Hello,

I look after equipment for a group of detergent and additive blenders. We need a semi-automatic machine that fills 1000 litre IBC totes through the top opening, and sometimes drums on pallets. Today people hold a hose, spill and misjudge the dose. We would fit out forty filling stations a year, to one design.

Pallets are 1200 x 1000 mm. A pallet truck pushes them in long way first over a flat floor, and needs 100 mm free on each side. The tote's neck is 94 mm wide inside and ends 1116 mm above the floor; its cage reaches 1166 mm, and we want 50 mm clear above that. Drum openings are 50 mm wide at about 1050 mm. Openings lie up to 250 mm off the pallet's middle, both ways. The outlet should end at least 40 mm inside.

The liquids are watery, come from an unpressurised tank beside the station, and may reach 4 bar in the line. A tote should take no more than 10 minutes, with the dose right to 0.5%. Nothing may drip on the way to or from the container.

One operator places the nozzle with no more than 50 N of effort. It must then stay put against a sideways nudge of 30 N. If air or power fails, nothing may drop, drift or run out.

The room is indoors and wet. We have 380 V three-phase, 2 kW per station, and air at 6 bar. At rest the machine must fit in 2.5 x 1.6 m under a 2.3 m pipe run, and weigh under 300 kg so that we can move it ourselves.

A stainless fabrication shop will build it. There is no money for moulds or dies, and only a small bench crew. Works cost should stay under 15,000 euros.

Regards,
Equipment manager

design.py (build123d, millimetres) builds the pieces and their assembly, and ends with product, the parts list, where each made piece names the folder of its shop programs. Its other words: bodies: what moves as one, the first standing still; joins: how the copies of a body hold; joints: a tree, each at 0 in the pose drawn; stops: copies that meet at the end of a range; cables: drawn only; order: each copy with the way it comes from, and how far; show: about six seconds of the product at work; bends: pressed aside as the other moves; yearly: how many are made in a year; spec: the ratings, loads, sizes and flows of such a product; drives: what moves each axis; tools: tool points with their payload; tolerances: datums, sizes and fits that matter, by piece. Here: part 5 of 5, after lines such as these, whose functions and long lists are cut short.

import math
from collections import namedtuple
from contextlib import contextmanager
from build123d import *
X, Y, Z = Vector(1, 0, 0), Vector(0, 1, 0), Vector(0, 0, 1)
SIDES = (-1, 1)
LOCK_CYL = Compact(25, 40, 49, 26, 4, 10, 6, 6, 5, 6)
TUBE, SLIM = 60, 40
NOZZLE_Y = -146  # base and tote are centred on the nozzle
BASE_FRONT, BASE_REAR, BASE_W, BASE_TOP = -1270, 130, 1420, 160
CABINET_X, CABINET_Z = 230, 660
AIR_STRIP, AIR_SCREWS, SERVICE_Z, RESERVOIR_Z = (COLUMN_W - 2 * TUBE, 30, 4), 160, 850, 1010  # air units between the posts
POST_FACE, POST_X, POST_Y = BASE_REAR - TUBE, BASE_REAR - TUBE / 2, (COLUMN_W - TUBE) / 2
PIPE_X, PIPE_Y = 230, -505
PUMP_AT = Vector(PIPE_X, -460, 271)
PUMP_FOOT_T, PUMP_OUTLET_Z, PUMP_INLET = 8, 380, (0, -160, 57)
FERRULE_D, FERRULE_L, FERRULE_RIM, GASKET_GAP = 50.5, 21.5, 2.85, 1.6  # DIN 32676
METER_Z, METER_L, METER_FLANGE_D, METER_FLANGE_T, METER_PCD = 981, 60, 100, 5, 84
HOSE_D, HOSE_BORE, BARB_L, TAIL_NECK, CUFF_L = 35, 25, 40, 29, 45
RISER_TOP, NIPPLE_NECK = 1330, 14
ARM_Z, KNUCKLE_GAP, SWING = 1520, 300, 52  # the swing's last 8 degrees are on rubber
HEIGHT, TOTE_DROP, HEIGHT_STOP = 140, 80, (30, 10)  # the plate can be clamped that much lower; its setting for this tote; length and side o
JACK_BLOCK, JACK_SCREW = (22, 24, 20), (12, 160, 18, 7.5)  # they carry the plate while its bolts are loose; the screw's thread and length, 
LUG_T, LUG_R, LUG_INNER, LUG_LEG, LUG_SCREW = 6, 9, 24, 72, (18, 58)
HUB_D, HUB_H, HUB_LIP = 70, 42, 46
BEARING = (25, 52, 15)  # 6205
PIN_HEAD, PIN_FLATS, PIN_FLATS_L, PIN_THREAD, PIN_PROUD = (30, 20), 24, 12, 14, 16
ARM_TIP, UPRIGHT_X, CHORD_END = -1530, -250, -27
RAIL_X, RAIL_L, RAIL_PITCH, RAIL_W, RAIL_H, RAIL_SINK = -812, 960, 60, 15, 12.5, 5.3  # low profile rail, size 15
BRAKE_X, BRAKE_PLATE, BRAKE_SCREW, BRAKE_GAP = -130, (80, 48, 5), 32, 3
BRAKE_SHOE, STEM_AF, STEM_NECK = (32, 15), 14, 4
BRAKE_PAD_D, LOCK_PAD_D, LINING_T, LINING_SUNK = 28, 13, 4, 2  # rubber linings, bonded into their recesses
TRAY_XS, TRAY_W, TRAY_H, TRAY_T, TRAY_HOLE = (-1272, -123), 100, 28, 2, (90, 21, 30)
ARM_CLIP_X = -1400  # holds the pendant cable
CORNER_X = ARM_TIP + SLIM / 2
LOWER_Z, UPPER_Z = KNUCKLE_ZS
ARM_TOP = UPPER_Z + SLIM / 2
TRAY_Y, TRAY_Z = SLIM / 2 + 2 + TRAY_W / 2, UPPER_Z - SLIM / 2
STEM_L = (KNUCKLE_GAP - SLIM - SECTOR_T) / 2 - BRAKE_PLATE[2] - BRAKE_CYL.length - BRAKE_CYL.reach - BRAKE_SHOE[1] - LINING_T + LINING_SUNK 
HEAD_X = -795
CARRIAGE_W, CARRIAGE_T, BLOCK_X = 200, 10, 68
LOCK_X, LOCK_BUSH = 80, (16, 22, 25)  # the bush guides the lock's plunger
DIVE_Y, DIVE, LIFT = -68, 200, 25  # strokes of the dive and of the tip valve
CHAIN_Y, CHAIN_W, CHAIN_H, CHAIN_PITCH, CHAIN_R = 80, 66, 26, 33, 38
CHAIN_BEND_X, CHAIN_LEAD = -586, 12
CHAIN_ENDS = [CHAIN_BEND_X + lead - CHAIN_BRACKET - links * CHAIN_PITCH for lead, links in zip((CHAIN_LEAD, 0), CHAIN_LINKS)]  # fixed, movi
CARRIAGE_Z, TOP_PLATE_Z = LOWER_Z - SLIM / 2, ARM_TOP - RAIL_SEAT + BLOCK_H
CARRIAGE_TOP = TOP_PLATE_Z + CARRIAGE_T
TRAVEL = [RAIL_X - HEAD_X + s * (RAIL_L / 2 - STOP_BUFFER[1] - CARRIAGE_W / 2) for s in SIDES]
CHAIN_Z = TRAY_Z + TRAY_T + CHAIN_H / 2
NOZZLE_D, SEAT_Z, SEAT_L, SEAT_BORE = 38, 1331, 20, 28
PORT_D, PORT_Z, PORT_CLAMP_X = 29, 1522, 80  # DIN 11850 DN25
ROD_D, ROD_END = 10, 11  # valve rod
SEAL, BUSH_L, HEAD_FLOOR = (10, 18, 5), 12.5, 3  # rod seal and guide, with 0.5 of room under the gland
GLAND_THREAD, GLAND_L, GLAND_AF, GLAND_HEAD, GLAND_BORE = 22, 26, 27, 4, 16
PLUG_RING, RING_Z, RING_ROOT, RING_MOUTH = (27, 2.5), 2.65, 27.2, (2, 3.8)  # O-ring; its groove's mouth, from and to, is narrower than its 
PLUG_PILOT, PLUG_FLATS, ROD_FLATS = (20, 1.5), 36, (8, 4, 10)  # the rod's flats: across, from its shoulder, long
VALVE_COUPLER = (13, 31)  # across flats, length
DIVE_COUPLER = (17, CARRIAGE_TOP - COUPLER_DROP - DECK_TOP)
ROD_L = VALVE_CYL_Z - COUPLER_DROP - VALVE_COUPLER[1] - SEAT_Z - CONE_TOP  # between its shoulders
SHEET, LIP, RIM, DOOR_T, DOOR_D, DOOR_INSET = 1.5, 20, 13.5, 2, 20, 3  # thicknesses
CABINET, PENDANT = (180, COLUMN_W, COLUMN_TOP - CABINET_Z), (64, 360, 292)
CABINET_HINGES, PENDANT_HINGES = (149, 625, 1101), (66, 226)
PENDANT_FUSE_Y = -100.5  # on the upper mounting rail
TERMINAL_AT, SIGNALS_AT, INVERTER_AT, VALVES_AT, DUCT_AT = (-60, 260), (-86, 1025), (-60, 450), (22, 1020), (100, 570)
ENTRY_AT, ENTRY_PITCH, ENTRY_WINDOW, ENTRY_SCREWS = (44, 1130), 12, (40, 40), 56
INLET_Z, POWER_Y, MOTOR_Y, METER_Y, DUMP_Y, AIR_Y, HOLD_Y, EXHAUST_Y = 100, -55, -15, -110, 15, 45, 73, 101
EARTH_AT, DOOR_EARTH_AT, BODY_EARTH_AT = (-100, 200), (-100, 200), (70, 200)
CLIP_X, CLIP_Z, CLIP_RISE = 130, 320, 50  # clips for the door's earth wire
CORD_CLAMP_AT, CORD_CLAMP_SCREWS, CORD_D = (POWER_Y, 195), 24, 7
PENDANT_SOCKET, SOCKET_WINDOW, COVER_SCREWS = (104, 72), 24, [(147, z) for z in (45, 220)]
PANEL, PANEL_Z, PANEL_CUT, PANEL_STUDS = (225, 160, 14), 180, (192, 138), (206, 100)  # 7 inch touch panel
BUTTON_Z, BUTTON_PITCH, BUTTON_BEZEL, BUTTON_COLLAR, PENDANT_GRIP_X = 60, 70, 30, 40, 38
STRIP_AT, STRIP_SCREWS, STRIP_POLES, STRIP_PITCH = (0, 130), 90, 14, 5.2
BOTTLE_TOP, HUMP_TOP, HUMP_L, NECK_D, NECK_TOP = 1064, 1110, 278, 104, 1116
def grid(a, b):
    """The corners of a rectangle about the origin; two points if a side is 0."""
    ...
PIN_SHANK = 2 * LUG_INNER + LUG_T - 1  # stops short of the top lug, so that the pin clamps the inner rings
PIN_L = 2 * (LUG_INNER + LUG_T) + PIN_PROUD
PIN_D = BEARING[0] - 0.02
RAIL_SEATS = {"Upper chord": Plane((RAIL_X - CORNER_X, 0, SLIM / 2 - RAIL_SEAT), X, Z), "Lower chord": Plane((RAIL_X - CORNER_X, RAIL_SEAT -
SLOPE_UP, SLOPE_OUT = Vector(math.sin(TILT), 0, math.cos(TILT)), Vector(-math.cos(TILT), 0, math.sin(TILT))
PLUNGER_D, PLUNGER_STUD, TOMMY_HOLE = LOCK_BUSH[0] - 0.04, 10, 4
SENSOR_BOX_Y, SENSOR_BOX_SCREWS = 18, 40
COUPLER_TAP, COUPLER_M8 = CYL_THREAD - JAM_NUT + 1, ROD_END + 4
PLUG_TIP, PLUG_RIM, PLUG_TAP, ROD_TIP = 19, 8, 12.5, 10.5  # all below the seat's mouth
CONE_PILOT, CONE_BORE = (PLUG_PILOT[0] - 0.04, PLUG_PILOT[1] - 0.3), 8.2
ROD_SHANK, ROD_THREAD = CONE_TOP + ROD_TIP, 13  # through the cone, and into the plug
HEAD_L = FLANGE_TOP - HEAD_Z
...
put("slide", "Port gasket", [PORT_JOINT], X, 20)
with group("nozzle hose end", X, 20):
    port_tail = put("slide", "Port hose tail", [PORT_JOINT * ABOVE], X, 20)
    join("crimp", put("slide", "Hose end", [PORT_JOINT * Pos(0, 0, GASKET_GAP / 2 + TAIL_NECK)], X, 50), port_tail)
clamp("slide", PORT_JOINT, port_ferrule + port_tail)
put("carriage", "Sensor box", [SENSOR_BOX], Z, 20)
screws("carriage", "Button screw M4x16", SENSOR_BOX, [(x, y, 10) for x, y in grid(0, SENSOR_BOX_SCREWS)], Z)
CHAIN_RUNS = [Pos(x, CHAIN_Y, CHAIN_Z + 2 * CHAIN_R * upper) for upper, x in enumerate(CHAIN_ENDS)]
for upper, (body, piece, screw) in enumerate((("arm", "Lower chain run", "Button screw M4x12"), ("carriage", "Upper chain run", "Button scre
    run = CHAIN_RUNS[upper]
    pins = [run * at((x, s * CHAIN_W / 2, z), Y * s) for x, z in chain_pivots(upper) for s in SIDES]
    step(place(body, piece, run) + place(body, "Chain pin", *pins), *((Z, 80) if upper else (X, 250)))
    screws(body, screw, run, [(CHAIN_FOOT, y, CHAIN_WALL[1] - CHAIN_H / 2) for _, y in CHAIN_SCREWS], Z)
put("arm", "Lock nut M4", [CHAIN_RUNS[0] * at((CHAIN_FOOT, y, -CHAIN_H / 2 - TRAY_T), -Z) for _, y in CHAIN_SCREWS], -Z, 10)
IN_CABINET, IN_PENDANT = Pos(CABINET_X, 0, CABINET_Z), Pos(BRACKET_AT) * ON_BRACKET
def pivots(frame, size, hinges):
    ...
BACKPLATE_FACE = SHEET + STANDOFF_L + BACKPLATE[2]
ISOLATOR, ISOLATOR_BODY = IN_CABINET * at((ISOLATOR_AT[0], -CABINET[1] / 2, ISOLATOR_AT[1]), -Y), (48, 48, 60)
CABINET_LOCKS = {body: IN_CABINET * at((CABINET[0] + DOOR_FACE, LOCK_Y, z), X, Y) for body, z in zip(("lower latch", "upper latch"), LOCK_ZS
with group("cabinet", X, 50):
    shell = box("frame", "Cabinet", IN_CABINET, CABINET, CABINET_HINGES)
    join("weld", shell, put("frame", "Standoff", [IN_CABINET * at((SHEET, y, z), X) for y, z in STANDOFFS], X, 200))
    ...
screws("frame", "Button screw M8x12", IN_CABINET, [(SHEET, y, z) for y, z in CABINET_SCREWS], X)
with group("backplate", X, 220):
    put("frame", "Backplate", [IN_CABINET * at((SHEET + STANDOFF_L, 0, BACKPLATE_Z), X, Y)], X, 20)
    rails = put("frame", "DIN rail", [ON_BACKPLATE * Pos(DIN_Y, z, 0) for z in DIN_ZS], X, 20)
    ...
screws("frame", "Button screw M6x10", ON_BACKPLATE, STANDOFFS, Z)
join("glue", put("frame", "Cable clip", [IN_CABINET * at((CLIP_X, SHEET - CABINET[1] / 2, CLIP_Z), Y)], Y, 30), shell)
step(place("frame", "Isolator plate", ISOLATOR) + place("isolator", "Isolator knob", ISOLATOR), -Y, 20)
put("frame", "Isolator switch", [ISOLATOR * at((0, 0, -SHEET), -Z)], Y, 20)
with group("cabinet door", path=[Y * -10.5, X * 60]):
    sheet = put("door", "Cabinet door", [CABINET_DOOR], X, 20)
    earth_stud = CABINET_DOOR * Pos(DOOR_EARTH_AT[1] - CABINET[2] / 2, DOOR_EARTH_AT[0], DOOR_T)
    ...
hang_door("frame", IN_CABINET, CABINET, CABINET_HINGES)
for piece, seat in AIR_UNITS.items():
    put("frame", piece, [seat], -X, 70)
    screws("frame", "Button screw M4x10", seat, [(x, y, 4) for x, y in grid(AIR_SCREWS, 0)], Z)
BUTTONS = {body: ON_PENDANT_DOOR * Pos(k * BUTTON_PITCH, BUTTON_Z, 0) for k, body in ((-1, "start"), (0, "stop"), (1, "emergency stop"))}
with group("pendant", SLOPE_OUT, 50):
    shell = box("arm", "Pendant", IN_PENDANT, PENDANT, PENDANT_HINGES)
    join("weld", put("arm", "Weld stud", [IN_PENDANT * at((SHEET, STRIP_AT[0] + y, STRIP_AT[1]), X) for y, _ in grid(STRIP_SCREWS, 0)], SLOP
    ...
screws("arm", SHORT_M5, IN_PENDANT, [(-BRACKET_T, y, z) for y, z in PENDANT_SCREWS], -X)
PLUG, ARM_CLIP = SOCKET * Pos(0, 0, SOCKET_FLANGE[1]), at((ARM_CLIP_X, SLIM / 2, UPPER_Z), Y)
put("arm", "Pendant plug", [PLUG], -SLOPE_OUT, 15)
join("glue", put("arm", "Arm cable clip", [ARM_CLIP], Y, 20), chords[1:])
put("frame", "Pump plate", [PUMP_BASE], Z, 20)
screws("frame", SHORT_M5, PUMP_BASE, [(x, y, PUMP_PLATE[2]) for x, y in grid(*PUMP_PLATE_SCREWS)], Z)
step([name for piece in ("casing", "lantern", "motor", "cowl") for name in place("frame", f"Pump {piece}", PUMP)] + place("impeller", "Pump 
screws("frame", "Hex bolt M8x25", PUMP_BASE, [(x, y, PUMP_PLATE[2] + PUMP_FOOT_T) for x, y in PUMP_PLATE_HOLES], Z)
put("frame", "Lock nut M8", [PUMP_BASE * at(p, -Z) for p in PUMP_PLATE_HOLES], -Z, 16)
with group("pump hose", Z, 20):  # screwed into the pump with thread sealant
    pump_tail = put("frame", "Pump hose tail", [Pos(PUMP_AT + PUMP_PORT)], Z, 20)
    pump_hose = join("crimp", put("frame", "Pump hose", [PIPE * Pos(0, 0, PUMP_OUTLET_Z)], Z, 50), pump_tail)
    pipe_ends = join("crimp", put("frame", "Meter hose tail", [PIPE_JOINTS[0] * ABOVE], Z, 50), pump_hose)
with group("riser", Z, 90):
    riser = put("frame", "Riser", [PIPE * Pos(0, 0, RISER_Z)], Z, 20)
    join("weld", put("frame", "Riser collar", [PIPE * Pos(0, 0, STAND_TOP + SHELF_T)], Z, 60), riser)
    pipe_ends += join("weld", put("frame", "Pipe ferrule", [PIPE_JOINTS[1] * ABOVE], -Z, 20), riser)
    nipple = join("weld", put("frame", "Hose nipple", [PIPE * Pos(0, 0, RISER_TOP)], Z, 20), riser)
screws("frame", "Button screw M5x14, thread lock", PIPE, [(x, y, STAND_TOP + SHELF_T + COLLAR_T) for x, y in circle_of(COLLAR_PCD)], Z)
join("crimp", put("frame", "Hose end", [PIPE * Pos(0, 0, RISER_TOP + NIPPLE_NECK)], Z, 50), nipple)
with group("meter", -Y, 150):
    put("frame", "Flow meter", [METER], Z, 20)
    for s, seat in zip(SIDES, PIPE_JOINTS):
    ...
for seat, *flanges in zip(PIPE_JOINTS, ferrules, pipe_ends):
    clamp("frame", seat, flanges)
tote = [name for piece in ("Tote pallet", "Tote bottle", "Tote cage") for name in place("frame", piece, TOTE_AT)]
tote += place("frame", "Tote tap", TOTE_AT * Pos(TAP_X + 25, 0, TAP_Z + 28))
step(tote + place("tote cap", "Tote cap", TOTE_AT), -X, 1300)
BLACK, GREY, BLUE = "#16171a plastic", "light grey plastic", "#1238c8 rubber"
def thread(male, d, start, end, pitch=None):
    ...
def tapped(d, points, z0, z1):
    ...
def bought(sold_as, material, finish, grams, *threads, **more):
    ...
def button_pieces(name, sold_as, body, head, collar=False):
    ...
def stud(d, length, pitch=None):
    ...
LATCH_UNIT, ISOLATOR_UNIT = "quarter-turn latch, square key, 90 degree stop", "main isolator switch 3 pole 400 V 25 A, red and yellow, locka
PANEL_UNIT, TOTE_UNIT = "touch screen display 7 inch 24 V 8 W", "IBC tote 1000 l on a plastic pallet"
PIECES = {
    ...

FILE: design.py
    "Pendant plug": bought("angled plug M12, 17 pole, A-coded, 30 V 1.5 A, IP67, moulded on its cable", "TPU", BLACK, 20, stud(*PLUG_THREAD, 1)),
    "Cable entry": bought("cable entry plate with 9 grommets and strain relief", "PA6", GREY, 35, *tapped(4, grid(ENTRY_SCREWS, 0), 0, 10)),
    "Isolator plate": bought(ISOLATOR_UNIT, "PA6", "#e8a812 plastic", 45, thread(True, 22, (0, 0, -SHEET), (0, 0, -12))),
    "Isolator knob": bought(ISOLATOR_UNIT, "PA6", "#9c1c14 plastic", 35),
    "Isolator switch": bought(ISOLATOR_UNIT, "PA6", GREY, 140, *tapped(22, [(0, 0)], 0, 15)),
    **button_pieces("Start button", "push button 22 mm, green, lit, 2 NO, 24 V", "chrome", "#16a085 plastic", collar=True),
    **button_pieces("Stop button", "push button 22 mm, red, lit, 1 NC, 24 V", "chrome", "#b02a1e plastic", collar=True),
    **button_pieces("Emergency stop button", "emergency stop button 22 mm, twist release, 2 NC, yellow collar", "#e6c619 plastic", "#c0281e plastic"),
    "Touch panel": bought(PANEL_UNIT, "PC-ABS", BLACK, 750, *[thread(True, 4, (x, y, 0), (x, y, -10)) for x, y in grid(*PANEL_STUDS)]),
    "Screen": bought(PANEL_UNIT, "glass", "#aeb6c2 plastic", 60),
    "Terminal strip": bought(f"terminal strip {STRIP_POLES} pole, 2.5 mm2", "PA6", GREY, 45),
    "DIN rail": bought("mounting rail EN 60715 35 x 7.5, 180 long", "steel", "zinc steel", 60),
    "Motor breaker": bought("circuit breaker 3 pole 400 V C10 A", "PA6", "white plastic", 350),
    "Contactor": bought("contactor 3 pole 400 V 9 A, mirror contact 1 NC, coil 24 V with suppressor", "PA6", "dark grey plastic", 480),
    "Fuse terminal": bought("fuse terminal with a fuse 5 x 20, 24 V 4 A", "PA6", GREY, 16),
    "Pendant fuse terminal": bought("fuse terminal with a time-lag fuse 5 x 20, 24 V 1 A", "PA6", GREY, 16),
    "Power supply": bought("power supply 380 V between two phases to 24 V 5 A 120 W, for a breaker of up to C10 A", "aluminium", "aluminium", 600),
    "Controller": bought("programmable controller 24 V, 14 inputs with counter, 10 outputs, analogue output", "PC-ABS", "dark grey plastic", 420),
    "Safety relay": bought("safety relay 24 V, two channels, monitored reset", "PA6", "yellow plastic", 190),
    "Terminals": bought("terminal block 8 pole 400 V 24 A with earth bar", "PA6", GREY, 180),
    "Signal terminals": bought("two-tier terminal block 16 pole, 1.5 mm2", "PA6", GREY, 90),
    "Inverter": bought("frequency inverter 380 V 1.5 kW 4.1 A, for air of up to 50 degrees", "PC-ABS", "dark grey plastic", 1400),
    "Valve terminal": bought("valve terminal, two pressure zones, four solenoid valves 24 V 1 W: 5/2 latching with two regulators, 5/2 spring return, two 3/2 normally open",
                             "aluminium", "anodised aluminium", 850),
    "Wire duct": bought("slotted wire duct 40 x 60", "PVC", "grey plastic", 330),
    "Tote pallet": bought(TOTE_UNIT, "HDPE", "#22333b plastic", 17000, prop=True),
    "Tote bottle": bought(TOTE_UNIT, "HDPE", "#e4dad6 plastic", 16000, prop=True),
    "Tote cage": bought(TOTE_UNIT, "galvanised steel", "zinc steel", 22500, prop=True),
    "Tote tap": bought(TOTE_UNIT, "PP", "#1238c8 plastic", 60, prop=True),
    "Tote cap": bought(TOTE_UNIT, "HDPE", "#22333b plastic", 150, prop=True),
}

# Threads on made pieces
PIECES["Jack block"]["threads"] = tapped(JACK_SCREW[0], [(0, 0)], 0, JACK_BLOCK[2])
PIECES["Hinge pin"]["threads"] = [thread(True, PIN_THREAD, (0, 0, PIN_SHANK), (0, 0, PIN_L))]
PIECES["Top lug"]["threads"] = tapped(PIN_THREAD, [(0, 0)], LUG_INNER, LUG_INNER + LUG_T)
PIECES["Brake stem"]["threads"] = [thread(True, 8, (0, 0, z + s * 2.5), (0, 0, z + s * ROD_END)) for s, z in zip(SIDES, (0, STEM_L))]
PIECES["Brake shoe"]["threads"] = tapped(8, [(0, 0)], 0, BRAKE_SHOE[1] - LINING_SUNK)
PIECES["Lock plunger"]["threads"] = [thread(True, LOCK_CYL.thread, (0, 0, -2), (0, 0, -PLUNGER_STUD))]
PIECES["Valve rod"]["threads"] = [thread(True, 8, (0, 0, ROD_THREAD - ROD_SHANK), (0, 0, -ROD_SHANK)), thread(True, 8, (0, 0, ROD_L + 2.5), (0, 0, ROD_L + ROD_END))]

PIECES["Nozzle plug"]["threads"] = tapped(8, [(0, 0)], -PLUG_PILOT[1], -PLUG_TAP)
PIECES["Dive coupler"]["threads"] = tapped(8, [(0, 0)], 0, COUPLER_M8) + tapped(10, [(0, 0)], DIVE_COUPLER[1], DIVE_COUPLER[1] - COUPLER_TAP)
PIECES["Valve coupler"]["threads"] = tapped(8, [(0, 0)], 0, ROD_END + 1) + tapped(10, [(0, 0)], VALVE_COUPLER[1], VALVE_COUPLER[1] - COUPLER_TAP)
PIECES["Gland nut"]["threads"] = [thread(True, GLAND_THREAD, (0, 0, -3), (0, 0, -GLAND_L))]
PIECES["Nozzle head"]["threads"] = tapped(GLAND_THREAD, [(0, 0)], HEAD_L, HEAD_L - HEAD_TAP)


# ---------------------------------------------------------------- Cables and air tubes


def line(d, finish, *way):
    """A cable along straights with round corners. In the way, a name says on which body the next points lie, and a number gives the next corners' radius."""
    body, radius, stops = "frame", 4 * d, []
    for item in way:
        if isinstance(item, str):
            body = item
        elif isinstance(item, (int, float)):
            radius = item
        else:
            stops.append((body, Vector(item), radius))
    legs = [b[1] - a[1] for a, b in zip(stops, stops[1:])]
    halves = [0, *(math.tan(math.radians(a.get_angle(b)) / 2) for a, b in zip(legs, legs[1:])), 0]
    through = [(stops[0][0], stops[0][1], legs[0])]
    for k in range(1, len(legs)):
        (body, corner, radius), a, b = stops[k], legs[k - 1].normalized(), legs[k].normalized()
        if halves[k] < 1e-3:
            through.append((body, corner, a))
            continue
        radius = min(radius, *(0.97 * legs[i].length / (halves[i] + halves[i + 1]) for i in (k - 1, k)))
        bulge = radius * (math.hypot(1, halves[k]) - 1)
        middle = [(body, corner + (b - a).normalized() * bulge, a + b)] * (halves[k] > 0.5)
        through += [(body, corner - a * (radius * halves[k]), a), *middle, (body, corner + b * (radius * halves[k]), b)]
    through.append((stops[-1][0], stops[-1][1], legs[-1]))
    return {"d": d, "finish": finish, "through": [[body, [round(v, 2) for v in p], [round(v, 4) for v in way.normalized()]] for body, p, way in through]}


def cab(*points):
    return [IN_CABINET.position + Vector(p) for p in points]


def pend(*points):
    return [(IN_PENDANT * Pos(p)).position for p in points]


def socket(fitting, size, *lengths):
    """Points on the axis of a fitting's socket, at these distances from its mouth."""
    return [(fitting * Pos(size[4] + length, 0, size[3])).position for length in lengths]


WIRE, LEAD, AIR, EARTH = "black rubber", "light grey rubber", "#d5d9dd plastic", "#9bb420 rubber"
CHAIN_TOP = CHAIN_Z + 2 * CHAIN_R
BUNDLE_PITCH, LANE_Y, CHAIN_LANE_Y, TURN_X, SLACK = 7, 35, 95, -852, 125


def from_cabinet(k, row, source=None):
    """From the valve terminal, or another source, through a hole of the cable entry, and over the hinge plate in a bow that pays out as the arm swings or is set lower."""
    y, z = ENTRY_AT[0] + k * ENTRY_PITCH, ENTRY_AT[1] + row * ENTRY_PITCH
    x = source[-1][0] if source else 42 + BUNDLE_PITCH * row
    bow = ((CABINET_X - 42 - 7 * k, y), (BASE_REAR + 15, y - SLACK + 5 * k), (POST_FACE - 50, y))
    return [*cab(*(source or [(x, y, VALVES_AT[1] + 30)]), (x, y, z)), 30, *[(along, across, CABINET_Z + z) for along, across in bow]]


def to_tray(k, row, source=None):
    """On through the grommet in the tray's end, and into its lane."""
    y, z = TRAY_HOLE[0] + k * BUNDLE_PITCH, TRAY_Z + TRAY_HOLE[1] + row * BUNDLE_PITCH
    return [*from_cabinet(k, row, source), "arm", 40, (TRAY_XS[1] + 60, y, z), (TRAY_XS[1] - 50, y, z), (TRAY_XS[1] - 200, LANE_Y + k * BUNDLE_PITCH, CHAIN_Z + (row + 0.5) * BUNDLE_PITCH)]


def to_carriage(k, row, source=None):
    """On along the tray, and through the chain to the top plate. The chain has two layers, so the top row takes a fourth lane."""
    way = to_tray(k, row, source)
    dy, dz = (k + (row > 0)) * BUNDLE_PITCH, (min(row, 0) + 0.5) * BUNDLE_PITCH
    (_, lane, level), back, low, high = way[-1], CHAIN_LANE_Y - dy, CHAIN_Z + dz, CHAIN_TOP - dz - 1.5
    bend, turn = CHAIN_BEND_X + CHAIN_R - 6 - dz, CHAIN_ENDS[0] - 45 + dy
    return [*way, (turn, lane, level), (turn, back, low), (CHAIN_ENDS[0] + 40, back, low), (bend, back, low), "carriage", (bend, back, high), (CHAIN_ENDS[1] + 40, back, high),
            22, (TURN_X + dy, back, high)]


def valve_loop(x, top, *down):
    """Up beside the dive cylinder and over to the slide; the arch takes up the dive."""
    return [(x, 35, CHAIN_TOP + 4), 60, (x + 22, 25, top), "slide", (x + 22, -110, top), 30, *down]


def air_mouth(unit, start, up):
    """A point in the push-in socket of an air unit."""
    return (unit * Pos(start)).position + Z * (up * (AIR_STUB[1] - 3))


def chain_end(upper, side):
    x, z = chain_pivots(upper)[-1]
    return (CHAIN_RUNS[upper] * Pos(x, side * (CHAIN_W - CHAIN_H + 4) / 2, z)).position


def switch_lead(slot):
    return (slot * Pos(0, 7, -13)).position


DIVE_A, DIVE_B = dive_ports
VALVE_A, VALVE_B = valve_ports
BRAKE_TEE, BRAKE_ELBOW, LOCK_ELBOW = (PLACES[piece][0] for piece in ("Brake tee", "Brake elbow", "Lock elbow"))
SERVICE, RESERVOIR = AIR_UNITS.values()
AIR_X, AIR_Z, CLIP_Y = SERVICE.position.X - AIR_AXIS, CABINET_Z + INLET_Z, SLIM / 2 + CLIP_FLOOR + 3.5
UP_SWITCH, DOWN_SWITCH, SHUT_SWITCH = map(switch_lead, dive_switches + valve_switches)
SOCKET_Z = CARRIAGE_TOP + 16
METER_PLUG = Vector(PIPE_X, PIPE_Y + sum(METER_HEAD[1]) / 2, METER_Z + METER_HEAD[2][0] - 12)
MOTOR_GLAND = PUMP_AT + (-60, TERMINAL_BOX[1][1] + 16, TERMINAL_BOX[2][0] + 11)
HOSE_ARCH = [(-580, -146, 1522), (-470, -146, 1585), (-355, -146, 1775), (-205, -150, 1900), (-20, -170, 1940), (150, -230, 1935), (280, -350, 1870), (325, -490, 1740),
             (275, -525, 1590), (PIPE_X, PIPE_Y, 1470)]

# Supply rails:
#   380 V three-phase, 4 A: inlet > terminals > isolator > breaker C10 > two contactors in series > inverter 4.1 A > pump motor 3.4 A (4 x 1.5 mm2, screened).
#   380 V between two phases, 0.3 A: the same breaker C10 > power supply, so that no neutral is needed.
#   Earth: inlet > earth bar > backplate, cabinet stud, door stud, power supply, inverter and motor. Only 24 V goes out on to the arm.
#   24 V, 5 A (2 A used): fuse 4 A > controller, safety relay, flow meter, cylinder switches, contactor coils, dump valve, valve terminal;
#     fuse 1 A (0.4 A used) > signal terminals > pendant cable (0.14 mm2, 1.5 A), and the common of the controller's two lamp outputs.
#   Air, 6 bar: lockable shut-off valve > filter regulator, and on by two ways to the valve terminal, whose exhaust is led out of the cabinet:
#     working air, through the soft-start and dump valve > dive (two tubes) and the pilots of its two holding valves (one tube);
#     holding air, through a check valve and the reservoir > tip valve (two tubes), carriage lock (one) and both swing brakes (one). At rest the tip is shut and the brakes are on.
#   The dive goes down on 1 bar (150 N with the slide's weight) and up on 2.5 bar (170 N against 70 N), so that each stroke starts against a full chamber and its throttle governs.
# Inputs of the controller: dive up, dive down and tip shut (sensor box and its lead through the chain), meter pulses (screened lead), air pressure (dump valve's lead),
#   and start, stop and touch panel (pendant cable, signal terminals).
# Pendant cable, by pin of its plug and pole of the terminals at both ends: 1 24 V, 2 0 V, 3 and 4 the touch panel's RS-485, 5 start, 6 stop, 7 and 8 their lamps,
#   9 and 10 reset, 11 to 14 the emergency stop's two channels; pins 15 to 17 are spare.
# Outputs: four valves, the two buttons' lamps, the inverter's run and speed. The tip opens only with the dive down, and the pump runs only with the tip open and more than 5 bar of air.
#   With the arm set for its tote, a nozzle that misses the neck lands on the bottle, short of its switch.
# The emergency stop's two contacts go by the pendant cable to the safety relay, which drops both contactors, the dump valve and the valves' supply. So does a loss of power:
#   the pump stops, the tip shuts, the brakes go on, and the holding valves keep the nozzle where it is. If the air fails, the reservoir does the same.
# Reset: the start button's second contact, in series with the mirror contacts of both contactors, gives the safety relay its pulse; a second press starts the fill.
CABLES = [
    line(HOSE_D, BLUE, "slide", 400, (HEAD_X + PORT_CLAMP_X + GASKET_GAP / 2 + TAIL_NECK + CUFF_L, NOZZLE_Y, PORT_Z), *HOSE_ARCH[:2], "arm", *HOSE_ARCH[2:5], "frame", *HOSE_ARCH[5:],
         (PIPE_X, PIPE_Y, RISER_TOP + NIPPLE_NECK + CUFF_L)),
    *[line(CHAIN_H - 4, BLACK, "arm", chain_end(0, s), "carriage", chain_end(1, s)) for s in SIDES],
    # mains
    line(CORD_D, WIRE, *cab((16, POWER_Y, INLET_Z), (54, POWER_Y, INLET_Z), (BACKPLATE_FACE + CORD_D / 2, POWER_Y, 172), (BACKPLATE_FACE + CORD_D / 2, POWER_Y, 235))),  # inlet to terminals
    line(6, WIRE, *cab((45, -80, 285), (45, -80, 310), (102, -122, 350), (102, -122, 775))),  # terminals to isolator
    line(6, WIRE, *cab((76, -102, 775), (76, -102, 752), (50, -85, 725), (50, -85, 702))),  # isolator to breaker
    line(6, WIRE, *cab((50, -85, 618), (50, -85, 588), (50, -15, 588), (50, -15, 621))),  # breaker to first contactor
    line(6, WIRE, *cab((50, -15, 699), (50, -15, 730), (50, 35, 730), (50, 35, 699))),  # first to second contactor
    line(6, WIRE, *cab((70, 35, 621), (70, 35, 572), (70, -45, 572), (70, -45, 542.5))),  # second contactor to inverter
    line(8, "grey rubber", *cab((100, -45, 357.5), (100, MOTOR_Y, 220), (100, MOTOR_Y, INLET_Z)), (150, MOTOR_Y, CABINET_Z + INLET_Z), (150, MOTOR_Y, 625), (POST_X, MOTOR_Y, 570),
         (POST_X, MOTOR_Y, 420), (MOTOR_GLAND.X, -70, MOTOR_GLAND.Z), MOTOR_GLAND),  # inverter to motor
    line(4, WIRE, *cab((28, -60, 618), (28, -60, 598), (28, -115, 598), (28, -115, 835), (28, -70, 835), (28, -70, 855))),  # two phases from the breaker to the power supply
    line(3, EARTH, *cab((38, -70, 285), (38, -70, 330), (38, -122, 330), (38, -122, 825), (38, -56, 825), (38, -56, 855))),  # earth to the power supply
    line(3, EARTH, *cab((30, -85, 285), (30, -85, 302), (24, -115, 302), (18, -115, 250), (18, EARTH_AT[0], 232), (18, EARTH_AT[0], EARTH_AT[1] + LUG_REACH))),  # earth to backplate
    line(3, EARTH, *cab((40, -88, 285), (40, -88, 304), (BODY_EARTH_AT[0], -145.5, 304), (BODY_EARTH_AT[0], -145.5, BODY_EARTH_AT[1] + LUG_REACH))),  # earth to the cabinet's body
    line(3, EARTH, *cab((52, -85, 285), (52, -85, CLIP_Z), (90, -144.5, CLIP_Z), (CLIP_X, -144.5, CLIP_Z), (150, -144.5, CLIP_Z)), 20, *cab((150, -95, CLIP_Z + 40)), "door",
         *cab((195, DOOR_EARTH_AT[0], CLIP_Z + 10), *[(195, DOOR_EARTH_AT[0], DOOR_EARTH_AT[1] + rise) for rise in (CLIP_RISE, LUG_REACH)])),  # earth to door
    # 24 V and signals
    line(3, WIRE, *cab((60, -70, 945), (60, -70, 962), (60, -92, 962), (60, -92, 935))),  # supply to its fuse
    line(4, WIRE, *cab((30, -92, 935), (30, -92, 970), (30, -30, 970), (30, -30, 950))),  # fuse to controller
    line(5, WIRE, *cab((40, -76, 1003), (40, -76, 980), (40, -16, 980), (40, -16, 950))),  # pendant's buttons and panel to the controller
    line(3, WIRE, *cab((54, -68, 1003), (54, -68, 984), (112, 52, 984), (112, 52, 950))),  # emergency stop to the safety relay
    line(3, WIRE, *cab((48, 58, 950), (48, 58, 990))),  # safety relay to the valves' supply
    line(5, LEAD, *cab((52, 44, 850), (52, 44, 792), (52, 95, 792), (52, 95, 195), (75, 90, 150), (75, DUMP_Y, 150), (75, DUMP_Y, INLET_Z)), (165, DUMP_Y, AIR_Z), (165, MODULE_PITCH, SERVICE_Z + 45),
         (AIR_X + SOLENOID[0] / 2, MODULE_PITCH, SERVICE_Z + 45)),  # dump valve and pressure switch
    line(3, WIRE, *cab((48, -102, 1003), (48, -102, 982), (90, -108, 950), (90, -108, 838), (90, -20, 838), (90, -20, 699))),  # reset: start button to the first contactor's mirror contact
    line(3, WIRE, *cab((90, 6, 699), (90, 6, 720), (90, 32, 720), (90, 32, 699))),  # on to the second's
    line(3, WIRE, *cab((90, 52, 699), (90, 52, 850))),  # and to the safety relay
    line(4, WIRE, *cab((30, 16, 950), (30, 16, 970), (30, 52, 970), (30, 52, 950))),  # controller to safety relay
    line(3, WIRE, *cab((32, 52, 850), (32, 52, 699))),  # coil of the second contactor
    line(3, WIRE, *cab((68, 52, 850), (68, 52, 800), (68, 5, 750), (68, 5, 699))),  # coil of the first
    line(4, WIRE, *cab((40, 15, 850), (40, 15, 810), (40, 96, 810), (40, 96, 570), (40, -80, 570), (40, -80, 542.5))),  # run and speed to the inverter
    line(5, WIRE, *cab((45, 0, 950), (45, 0, 990))),  # valve coils
    line(5, LEAD, *cab((60, 25, 850), (60, 25, 830), (60, 102, 830), (60, 102, 138), (60, METER_Y, 138), (60, METER_Y, INLET_Z)), (175, METER_Y, CABINET_Z + INLET_Z),
         (175, METER_PLUG.Y + 50, CABINET_Z + INLET_Z), (PIPE_X, METER_PLUG.Y, 830), METER_PLUG),  # flow meter
    line(5, LEAD, *to_carriage(1, 0, [(78, 25, 950), (78, 25, 968), (100, 45, 995), (92, 82, 1050), (42, 82, 1075), (42, 56, 1100)]), (TURN_X + BUNDLE_PITCH, SENSOR_BOX_Y, CARRIAGE_TOP + 6),
         (HEAD_X - 11, SENSOR_BOX_Y, CARRIAGE_TOP + 6)),  # sensor box
    line(2.5, LEAD, "carriage", (HEAD_X, SENSOR_BOX_Y, SOCKET_Z), (HEAD_X, SENSOR_BOX_Y, 1800), (UP_SWITCH.X, UP_SWITCH.Y, 1850), UP_SWITCH),  # dive up
    line(2.5, LEAD, "carriage", (HEAD_X, SENSOR_BOX_Y - 10, SOCKET_Z), (HEAD_X, SENSOR_BOX_Y - 10, 1815), (DOWN_SWITCH.X, DOWN_SWITCH.Y, 1815), DOWN_SWITCH),  # dive down
    line(2.5, LEAD, "carriage", (HEAD_X, SENSOR_BOX_Y + 10, SOCKET_Z), (HEAD_X, SENSOR_BOX_Y + 10, 1800), 40, (HEAD_X - 28, 20, 1885), "slide", (HEAD_X - 28, -104, 1885), 12,
         (HEAD_X + 14, -104, 1862), (HEAD_X + 14, SHUT_SWITCH.Y, 1836), SHUT_SWITCH),  # tip shut
    line(3, WIRE, *cab((42, -70, 945), (42, -70, 962), (42, PENDANT_FUSE_Y, 962), (42, PENDANT_FUSE_Y, 935))),  # supply to the pendant's fuse
    line(3, WIRE, *cab((26, PENDANT_FUSE_Y, 935), (26, PENDANT_FUSE_Y, 1003))),  # and on to the signal terminals
    line(7, LEAD, *to_tray(-1, 1, [(42, -80, 1047), (42, -80, 1100), (105, -30, ENTRY_AT[1] + ENTRY_PITCH)]), (TRAY_XS[0], LANE_Y - BUNDLE_PITCH, CHAIN_Z + 1.5 * BUNDLE_PITCH),
         *[(ARM_CLIP_X + x, CLIP_Y, UPPER_Z) for x in (40, -30)], (CORNER_X + 25, 45, UPPER_Z - 45),
         *[(PLUG * Pos(x, 0, PLUG_TURN)).position for x in (160, PLUG_ARM)]),  # pendant: it lies open in the tray, and ends in its plug
    line(5, WIRE, "arm", *pend((SOCKET_TAIL, *PENDANT_SOCKET), (36, *PENDANT_SOCKET), (36, PENDANT_SOCKET[0], STRIP_AT[1]), (20, STRIP_POLES * STRIP_PITCH / 2, STRIP_AT[1]))),  # socket to terminal strip
    line(4, WIRE, "arm", *pend((15, 20, STRIP_AT[1] + 11), (15, 20, 175), (49.5, 20, 175))),  # touch panel
    *[line(3, WIRE, "arm", *pend((15, k * 25, STRIP_AT[1] - 11), (15, k * BUTTON_PITCH, 90), (15, k * BUTTON_PITCH, BUTTON_Z), (41, k * BUTTON_PITCH, BUTTON_Z))) for k in (-1, 0, 1)],  # buttons
    # air
    line(6, AIR, air_mouth(SERVICE, SERVICE_OUT, -1), (AIR_X, AIR_Y, AIR_Z), *cab((45, AIR_Y, INLET_Z), (45, AIR_Y, 150), (27, 111, 170), (27, 111, 1020), (27, 74, 1020))),  # working air
    line(6, AIR, air_mouth(SERVICE, SERVICE_TAP, 1), air_mouth(RESERVOIR, RESERVOIR_IN, -1)),  # to the reservoir
    line(6, AIR, air_mouth(RESERVOIR, RESERVOIR_OUT, -1), (AIR_X, -RESERVOIR_OUT.X, 950), (AIR_X, HOLD_Y, 915), (AIR_X, HOLD_Y, AIR_Z),
         *cab((45, HOLD_Y, INLET_Z), (36, 111, 180), (36, 111, 1012), (36, 74, 1012))),  # holding air
    line(6, AIR, *cab((11, EXHAUST_Y, INLET_Z), (45, EXHAUST_Y, INLET_Z), (45, 111, 180), (45, 111, 1004), (45, 74, 1004))),  # exhaust
    line(6, AIR, *to_carriage(0, 0), (TURN_X, socket(DIVE_A, THROTTLE, 0)[0].Y, CARRIAGE_TOP + PORT_FROM_END), *socket(DIVE_A, THROTTLE, -3)),  # raise
    line(6, AIR, *to_carriage(1, -1), (TURN_X + BUNDLE_PITCH, -12, CHAIN_TOP + 4), (HEAD_X - 17, -24, CHAIN_TOP + 45), (HEAD_X - 17, -32, 1870), *socket(DIVE_B, THROTTLE, 60, -3)),  # dive
    line(4, AIR, *to_carriage(1, 1), 14, (TURN_X + 2 * BUNDLE_PITCH, socket(DIVE_A, PILOT, 0)[0].Y, CARRIAGE_TOP + PORT_FROM_END), *socket(DIVE_A, PILOT, -3)),  # pilot of the lower holding valve
    line(4, AIR, "carriage", *socket(DIVE_A * Rot(0, 0, 90), PILOT, -3), *socket(DIVE_B, PILOT, -3)),  # and on to the upper one
    line(6, AIR, *to_carriage(0, -1), *valve_loop(TURN_X, 1895, *socket(VALVE_B, THROTTLE, 40, -3))),  # open the tip
    line(6, AIR, *to_carriage(-1, -1), *valve_loop(TURN_X - BUNDLE_PITCH, 1905, *socket(VALVE_A, THROTTLE, 30, -3))),  # shut the tip
    line(4, AIR, *to_carriage(-1, 0), 14, (TURN_X - BUNDLE_PITCH, -10, CARRIAGE_TOP + 7), (HEAD_X + 42, -10, CARRIAGE_TOP + 7), (HEAD_X + 42, LOCK_ELBOW.position.Y, CARRIAGE_TOP + 7),
         *socket(LOCK_ELBOW, ELBOW, 24, -3)),  # carriage lock

    line(4, AIR, *from_cabinet(0, 1), "arm", 16, (-37, 48, 1735), (-37, 48, 1665), *socket(BRAKE_TEE, BRAKE_FITTING, 24, -3)),  # upper swing brake
    line(4, AIR, "arm", *socket(BRAKE_TEE * Rot(0, 0, 180), BRAKE_FITTING, -3, BRAKE_X - UPRIGHT_X - BRAKE_FITTING[4]),
         *socket(BRAKE_ELBOW, BRAKE_FITTING, BRAKE_X - UPRIGHT_X - BRAKE_FITTING[4], -3)),  # lower swing brake
]


def joint(name, kind, on, moves, spot, axis, span=None, **more):
    return {"name": name, "type": kind, "on": on, "moves": moves, "at": list(spot), "axis": list(axis), **({"range": list(span)} if span else {}), **more}


def fits(datums, *features):
    """Datum faces by a point on each; features are (point, fit, roughness)."""
    return {"general": "ISO 2768-mK", "datums": [list(p) for p in datums], "features": [{"at": list(p), "size": size, "ra": ra} for p, size, ra in features]}


def air_drive(name, by, newtons, speed):
    return {"joint": name, "by": by, "rated": newtons, "peak": newtons, "speed": speed}


BRAKED = {"upper brake": BRAKE_GAP, "lower brake": BRAKE_GAP, "lock": BRAKE_GAP}
RELEASED = dict.fromkeys(BRAKED, 0)

product = {
    "name": "IBC liquid filling machine with swing arm",
    "yearly": 40,
    "pieces": PIECES,
    "bodies": BODIES,
    "joins": JOINS,
    "joints": [
        joint("height", "slide", "frame", "hinge", HINGE_PLATE.position, -Z, (0, HEIGHT), holds_by=["Hinge plate-1", "Post-1"]),
        joint("swing", "hinge", "hinge", "arm", (0, 0, ARM_Z), Z, (-SWING, SWING), holds_by="hand"),
        joint("carriage", "slide", "arm", "carriage", (HEAD_X, 0, ARM_TOP), X, TRAVEL, holds_by="hand"),
        joint("dive", "slide", "carriage", "slide", DIVE_CYLINDER.position, -Z, (0, DIVE), after={"tote cap.slide": 60, "tote cap.turn": 180, "height": TOTE_DROP}),
        joint("valve", "slide", "slide", "valve", VALVE_CYLINDER.position, -Z, (0, LIFT)),
        *[joint(body, "slide", "arm", body, seat.position, Plane(seat).z_dir, (0, BRAKE_GAP)) for body, seat in BRAKES.items()],
        joint("lock", "slide", "carriage", "lock", LOCK.position, Y, (0, BRAKE_GAP)),
        joint("pump", "hinge", "frame", "impeller", PUMP_AT, Y),
        joint("door", "hinge", "frame", "door", pivots(IN_CABINET, CABINET, CABINET_HINGES)[1].position, -Z, (0, 180), after=dict.fromkeys(CABINET_LOCKS, 90)),
        *[joint(body, "hinge", "door", body, seat.position, -X, (0, 90)) for body, seat in CABINET_LOCKS.items()],
        joint("isolator", "hinge", "frame", "isolator", ISOLATOR.position, -Y, (0, 90)),
        *[joint(body, "slide", "arm", body, seat.position, -SLOPE_OUT, (0, 4)) for body, seat in BUTTONS.items()],
        joint("tote cap", "turn-slide", "frame", "tote cap", (HEAD_X - 55, NOZZLE_Y - 60, NECK_TOP), Z, (0, 60), comes_out=True),
    ],
    "stops": [
        {"joint": "height", "at": HEIGHT, "between": ["Guide sleeve-1", "Height stop-1"]},
        {"joint": "height", "at": 0, "between": ["Guide sleeve-2", "Height stop-2"]},
        *[{"joint": "swing", "at": s * SWING, "between": [ears[k], f"Swing stop-{k + 1}"]} for k, s in enumerate(SIDES[::-1])],
        *[{"joint": "carriage", "at": end, "between": ["Top plate-1", f"Carriage buffer-{k + 1}"]} for k, end in enumerate(TRAVEL)],
        *[{"joint": body, "at": BRAKE_GAP, "between": [f"Brake pad-{k + 1}", "Brake sector-1"]} for k, body in enumerate(BRAKES)],
        {"joint": "lock", "at": BRAKE_GAP, "between": ["Lock pad-1", "Upper chord-1"]},
    ],
    "bends": [[f"Swing buffer-{k + 1}", ear] for k, ear in enumerate(ears)],
    "drives": [
        air_drive("dive", ["Dive cylinder barrel-1", "Dive cylinder rod-1"], 170, 120),  # up, on its 2.5 bar
        air_drive("valve", ["Valve cylinder barrel-1", "Valve cylinder rod-1"], 415, 100),
        *[air_drive(body, [f"Brake cylinder-{k + 1}", f"Brake cylinder rod-{k + 1}"], 450, 50) for k, body in enumerate(BRAKES)],
        air_drive("lock", ["Lock cylinder-1", "Lock cylinder rod-1"], 270, 50),
        {"joint": "pump", "by": ["Pump motor-1", "Pump rotor-1"], "rated": 5, "peak": 7.5, "speed": 2850 * 6},
    ],
    "tools": [{"on": "Nozzle plug-1", "at": [HEAD_X, NOZZLE_Y, SEAT_Z - PLUG_TIP], "payload_kg": 2}],  # hose and liquid
    "tolerances": {
        "Hub": fits([(HUB_LIP / 2 + 1, 0, BEARING[2]), (BEARING[1] / 2, 0, 0)], ((BEARING[1] / 2, 0, 0), "H7", 1.6)),
        "Hinge pin": fits([(PIN_HEAD[0] / 2 - 1, 0, 0), (PIN_D / 2, 0, LUG_INNER)], ((PIN_D / 2, 0, LUG_INNER), "js7", 0.8)),
        "Nozzle head": fits([(ROD_D, 0, 0), (SEAL[1] / 2, 0, BUSH_L)], ((SEAL[1] / 2, 0, BUSH_L), "H8", 0.8)),
        "Guide bush": fits([(SEAL[1] / 2 - 1, 0, 0), (SEAL[1] / 2 - 0.05, 0, 5)], ((SEAL[1] / 2 - 0.05, 0, 5), "h10", 1.6), ((ROD_D / 2 + 0.1, 0, 5), "H10", 1.6)),
        "Valve rod": fits([(ROD_D / 2 - 0.5, 0, 0), (ROD_D / 2, 0, ROD_L / 2)], ((ROD_D / 2, 0, ROD_L / 2), "h8", 0.4)),
        "Nozzle plug": fits([(PLUG_PILOT[0] / 2 + 2, 0, 0), (PLUG_PILOT[0] / 2, 0, -1)], ((PLUG_PILOT[0] / 2, 0, -1), "H8", 1.6)),
        "Plug cone": fits([(PLUG_PILOT[0] / 2 + 2, 0, 0), (CONE_PILOT[0] / 2, 0, -0.6)], ((CONE_PILOT[0] / 2, 0, -0.6), "h8", 1.6), ((RING_ROOT / 2, 0, 2), "h9", 0.8)),
        "Lock plunger": fits([(PLUNGER_D / 2 - 2, 0, 0), (PLUNGER_D / 2, 0, 5)], ((PLUNGER_D / 2, 0, 5), "h8", 0.8)),
        "Carriage plate": {"general": "ISO 2768-mK", "datums": [[BLOCK_X, 150, 0], [BLOCK_X, TOP_PLATE_Z - CARRIAGE_Z, CARRIAGE_T / 2]],
                           "features": [{"at": [LOCK_X, UPPER_Z - CARRIAGE_Z, CARRIAGE_T / 2], "size": "H7", "ra": 1.6},
                                        {"at": [-BLOCK_X, TOP_PLATE_Z - CARRIAGE_Z, CARRIAGE_T / 2], "place": 0.03}]},
        **{name: {"general": "ISO 2768-mK", "datums": [list(seat.origin)], "features": [{"at": list(seat.origin + X * RAIL_PITCH), "place": 0.03}]} for name, seat in RAIL_SEATS.items()},
        "together": [["Handle bar", "Carriage plate"]],
    },
    "cables": CABLES,
    "order": ORDER,
    "show": [
        {"move": {"height": TOTE_DROP, "tote cap.slide": 60}, "seconds": 0.6},
        {"move": {"swing": -25, "carriage": -180, "tote cap.turn": 180}, "seconds": 1.1},
        {"move": {"swing": 15, "carriage": 200, "tote cap.slide": 0}, "seconds": 1.3},
        {"move": {"swing": 0, "carriage": 0}, "seconds": 0.9},
        {"move": BRAKED, "seconds": 0.2},
        {"move": {"dive": DIVE}, "seconds": 1.2},
        {"move": {"valve": LIFT}, "seconds": 0.3},
        {"move": {"pump": 1440}, "seconds": 1, "steady": True},
        {"move": {"valve": 0}, "seconds": 0.3},
        {"move": {"dive": 0}, "seconds": 1},
        {"move": RELEASED, "seconds": 0.2},
    ],
    "spec": {
        "grams": 225000,
        "volts": 380,
        "watts": 2000,
        "use": "indoor, wet",
        "flows": [
            {"of": "water", "bar": 4, "in": [HEAD_X + PORT_CLAMP_X + 50, NOZZLE_Y, PORT_Z], "out": [HEAD_X + 10, NOZZLE_Y, SEAT_Z - 60], "open": {"valve": LIFT}, "shut": {"valve": 0}, "bore": 8},
            {"of": "water", "bar": 4, "in": list(PUMP_AT + PUMP_INLET + Y * 5), "out": [PIPE_X, PIPE_Y, RISER_TOP + BARB_L], "bore": 20},
        ],
    },
}
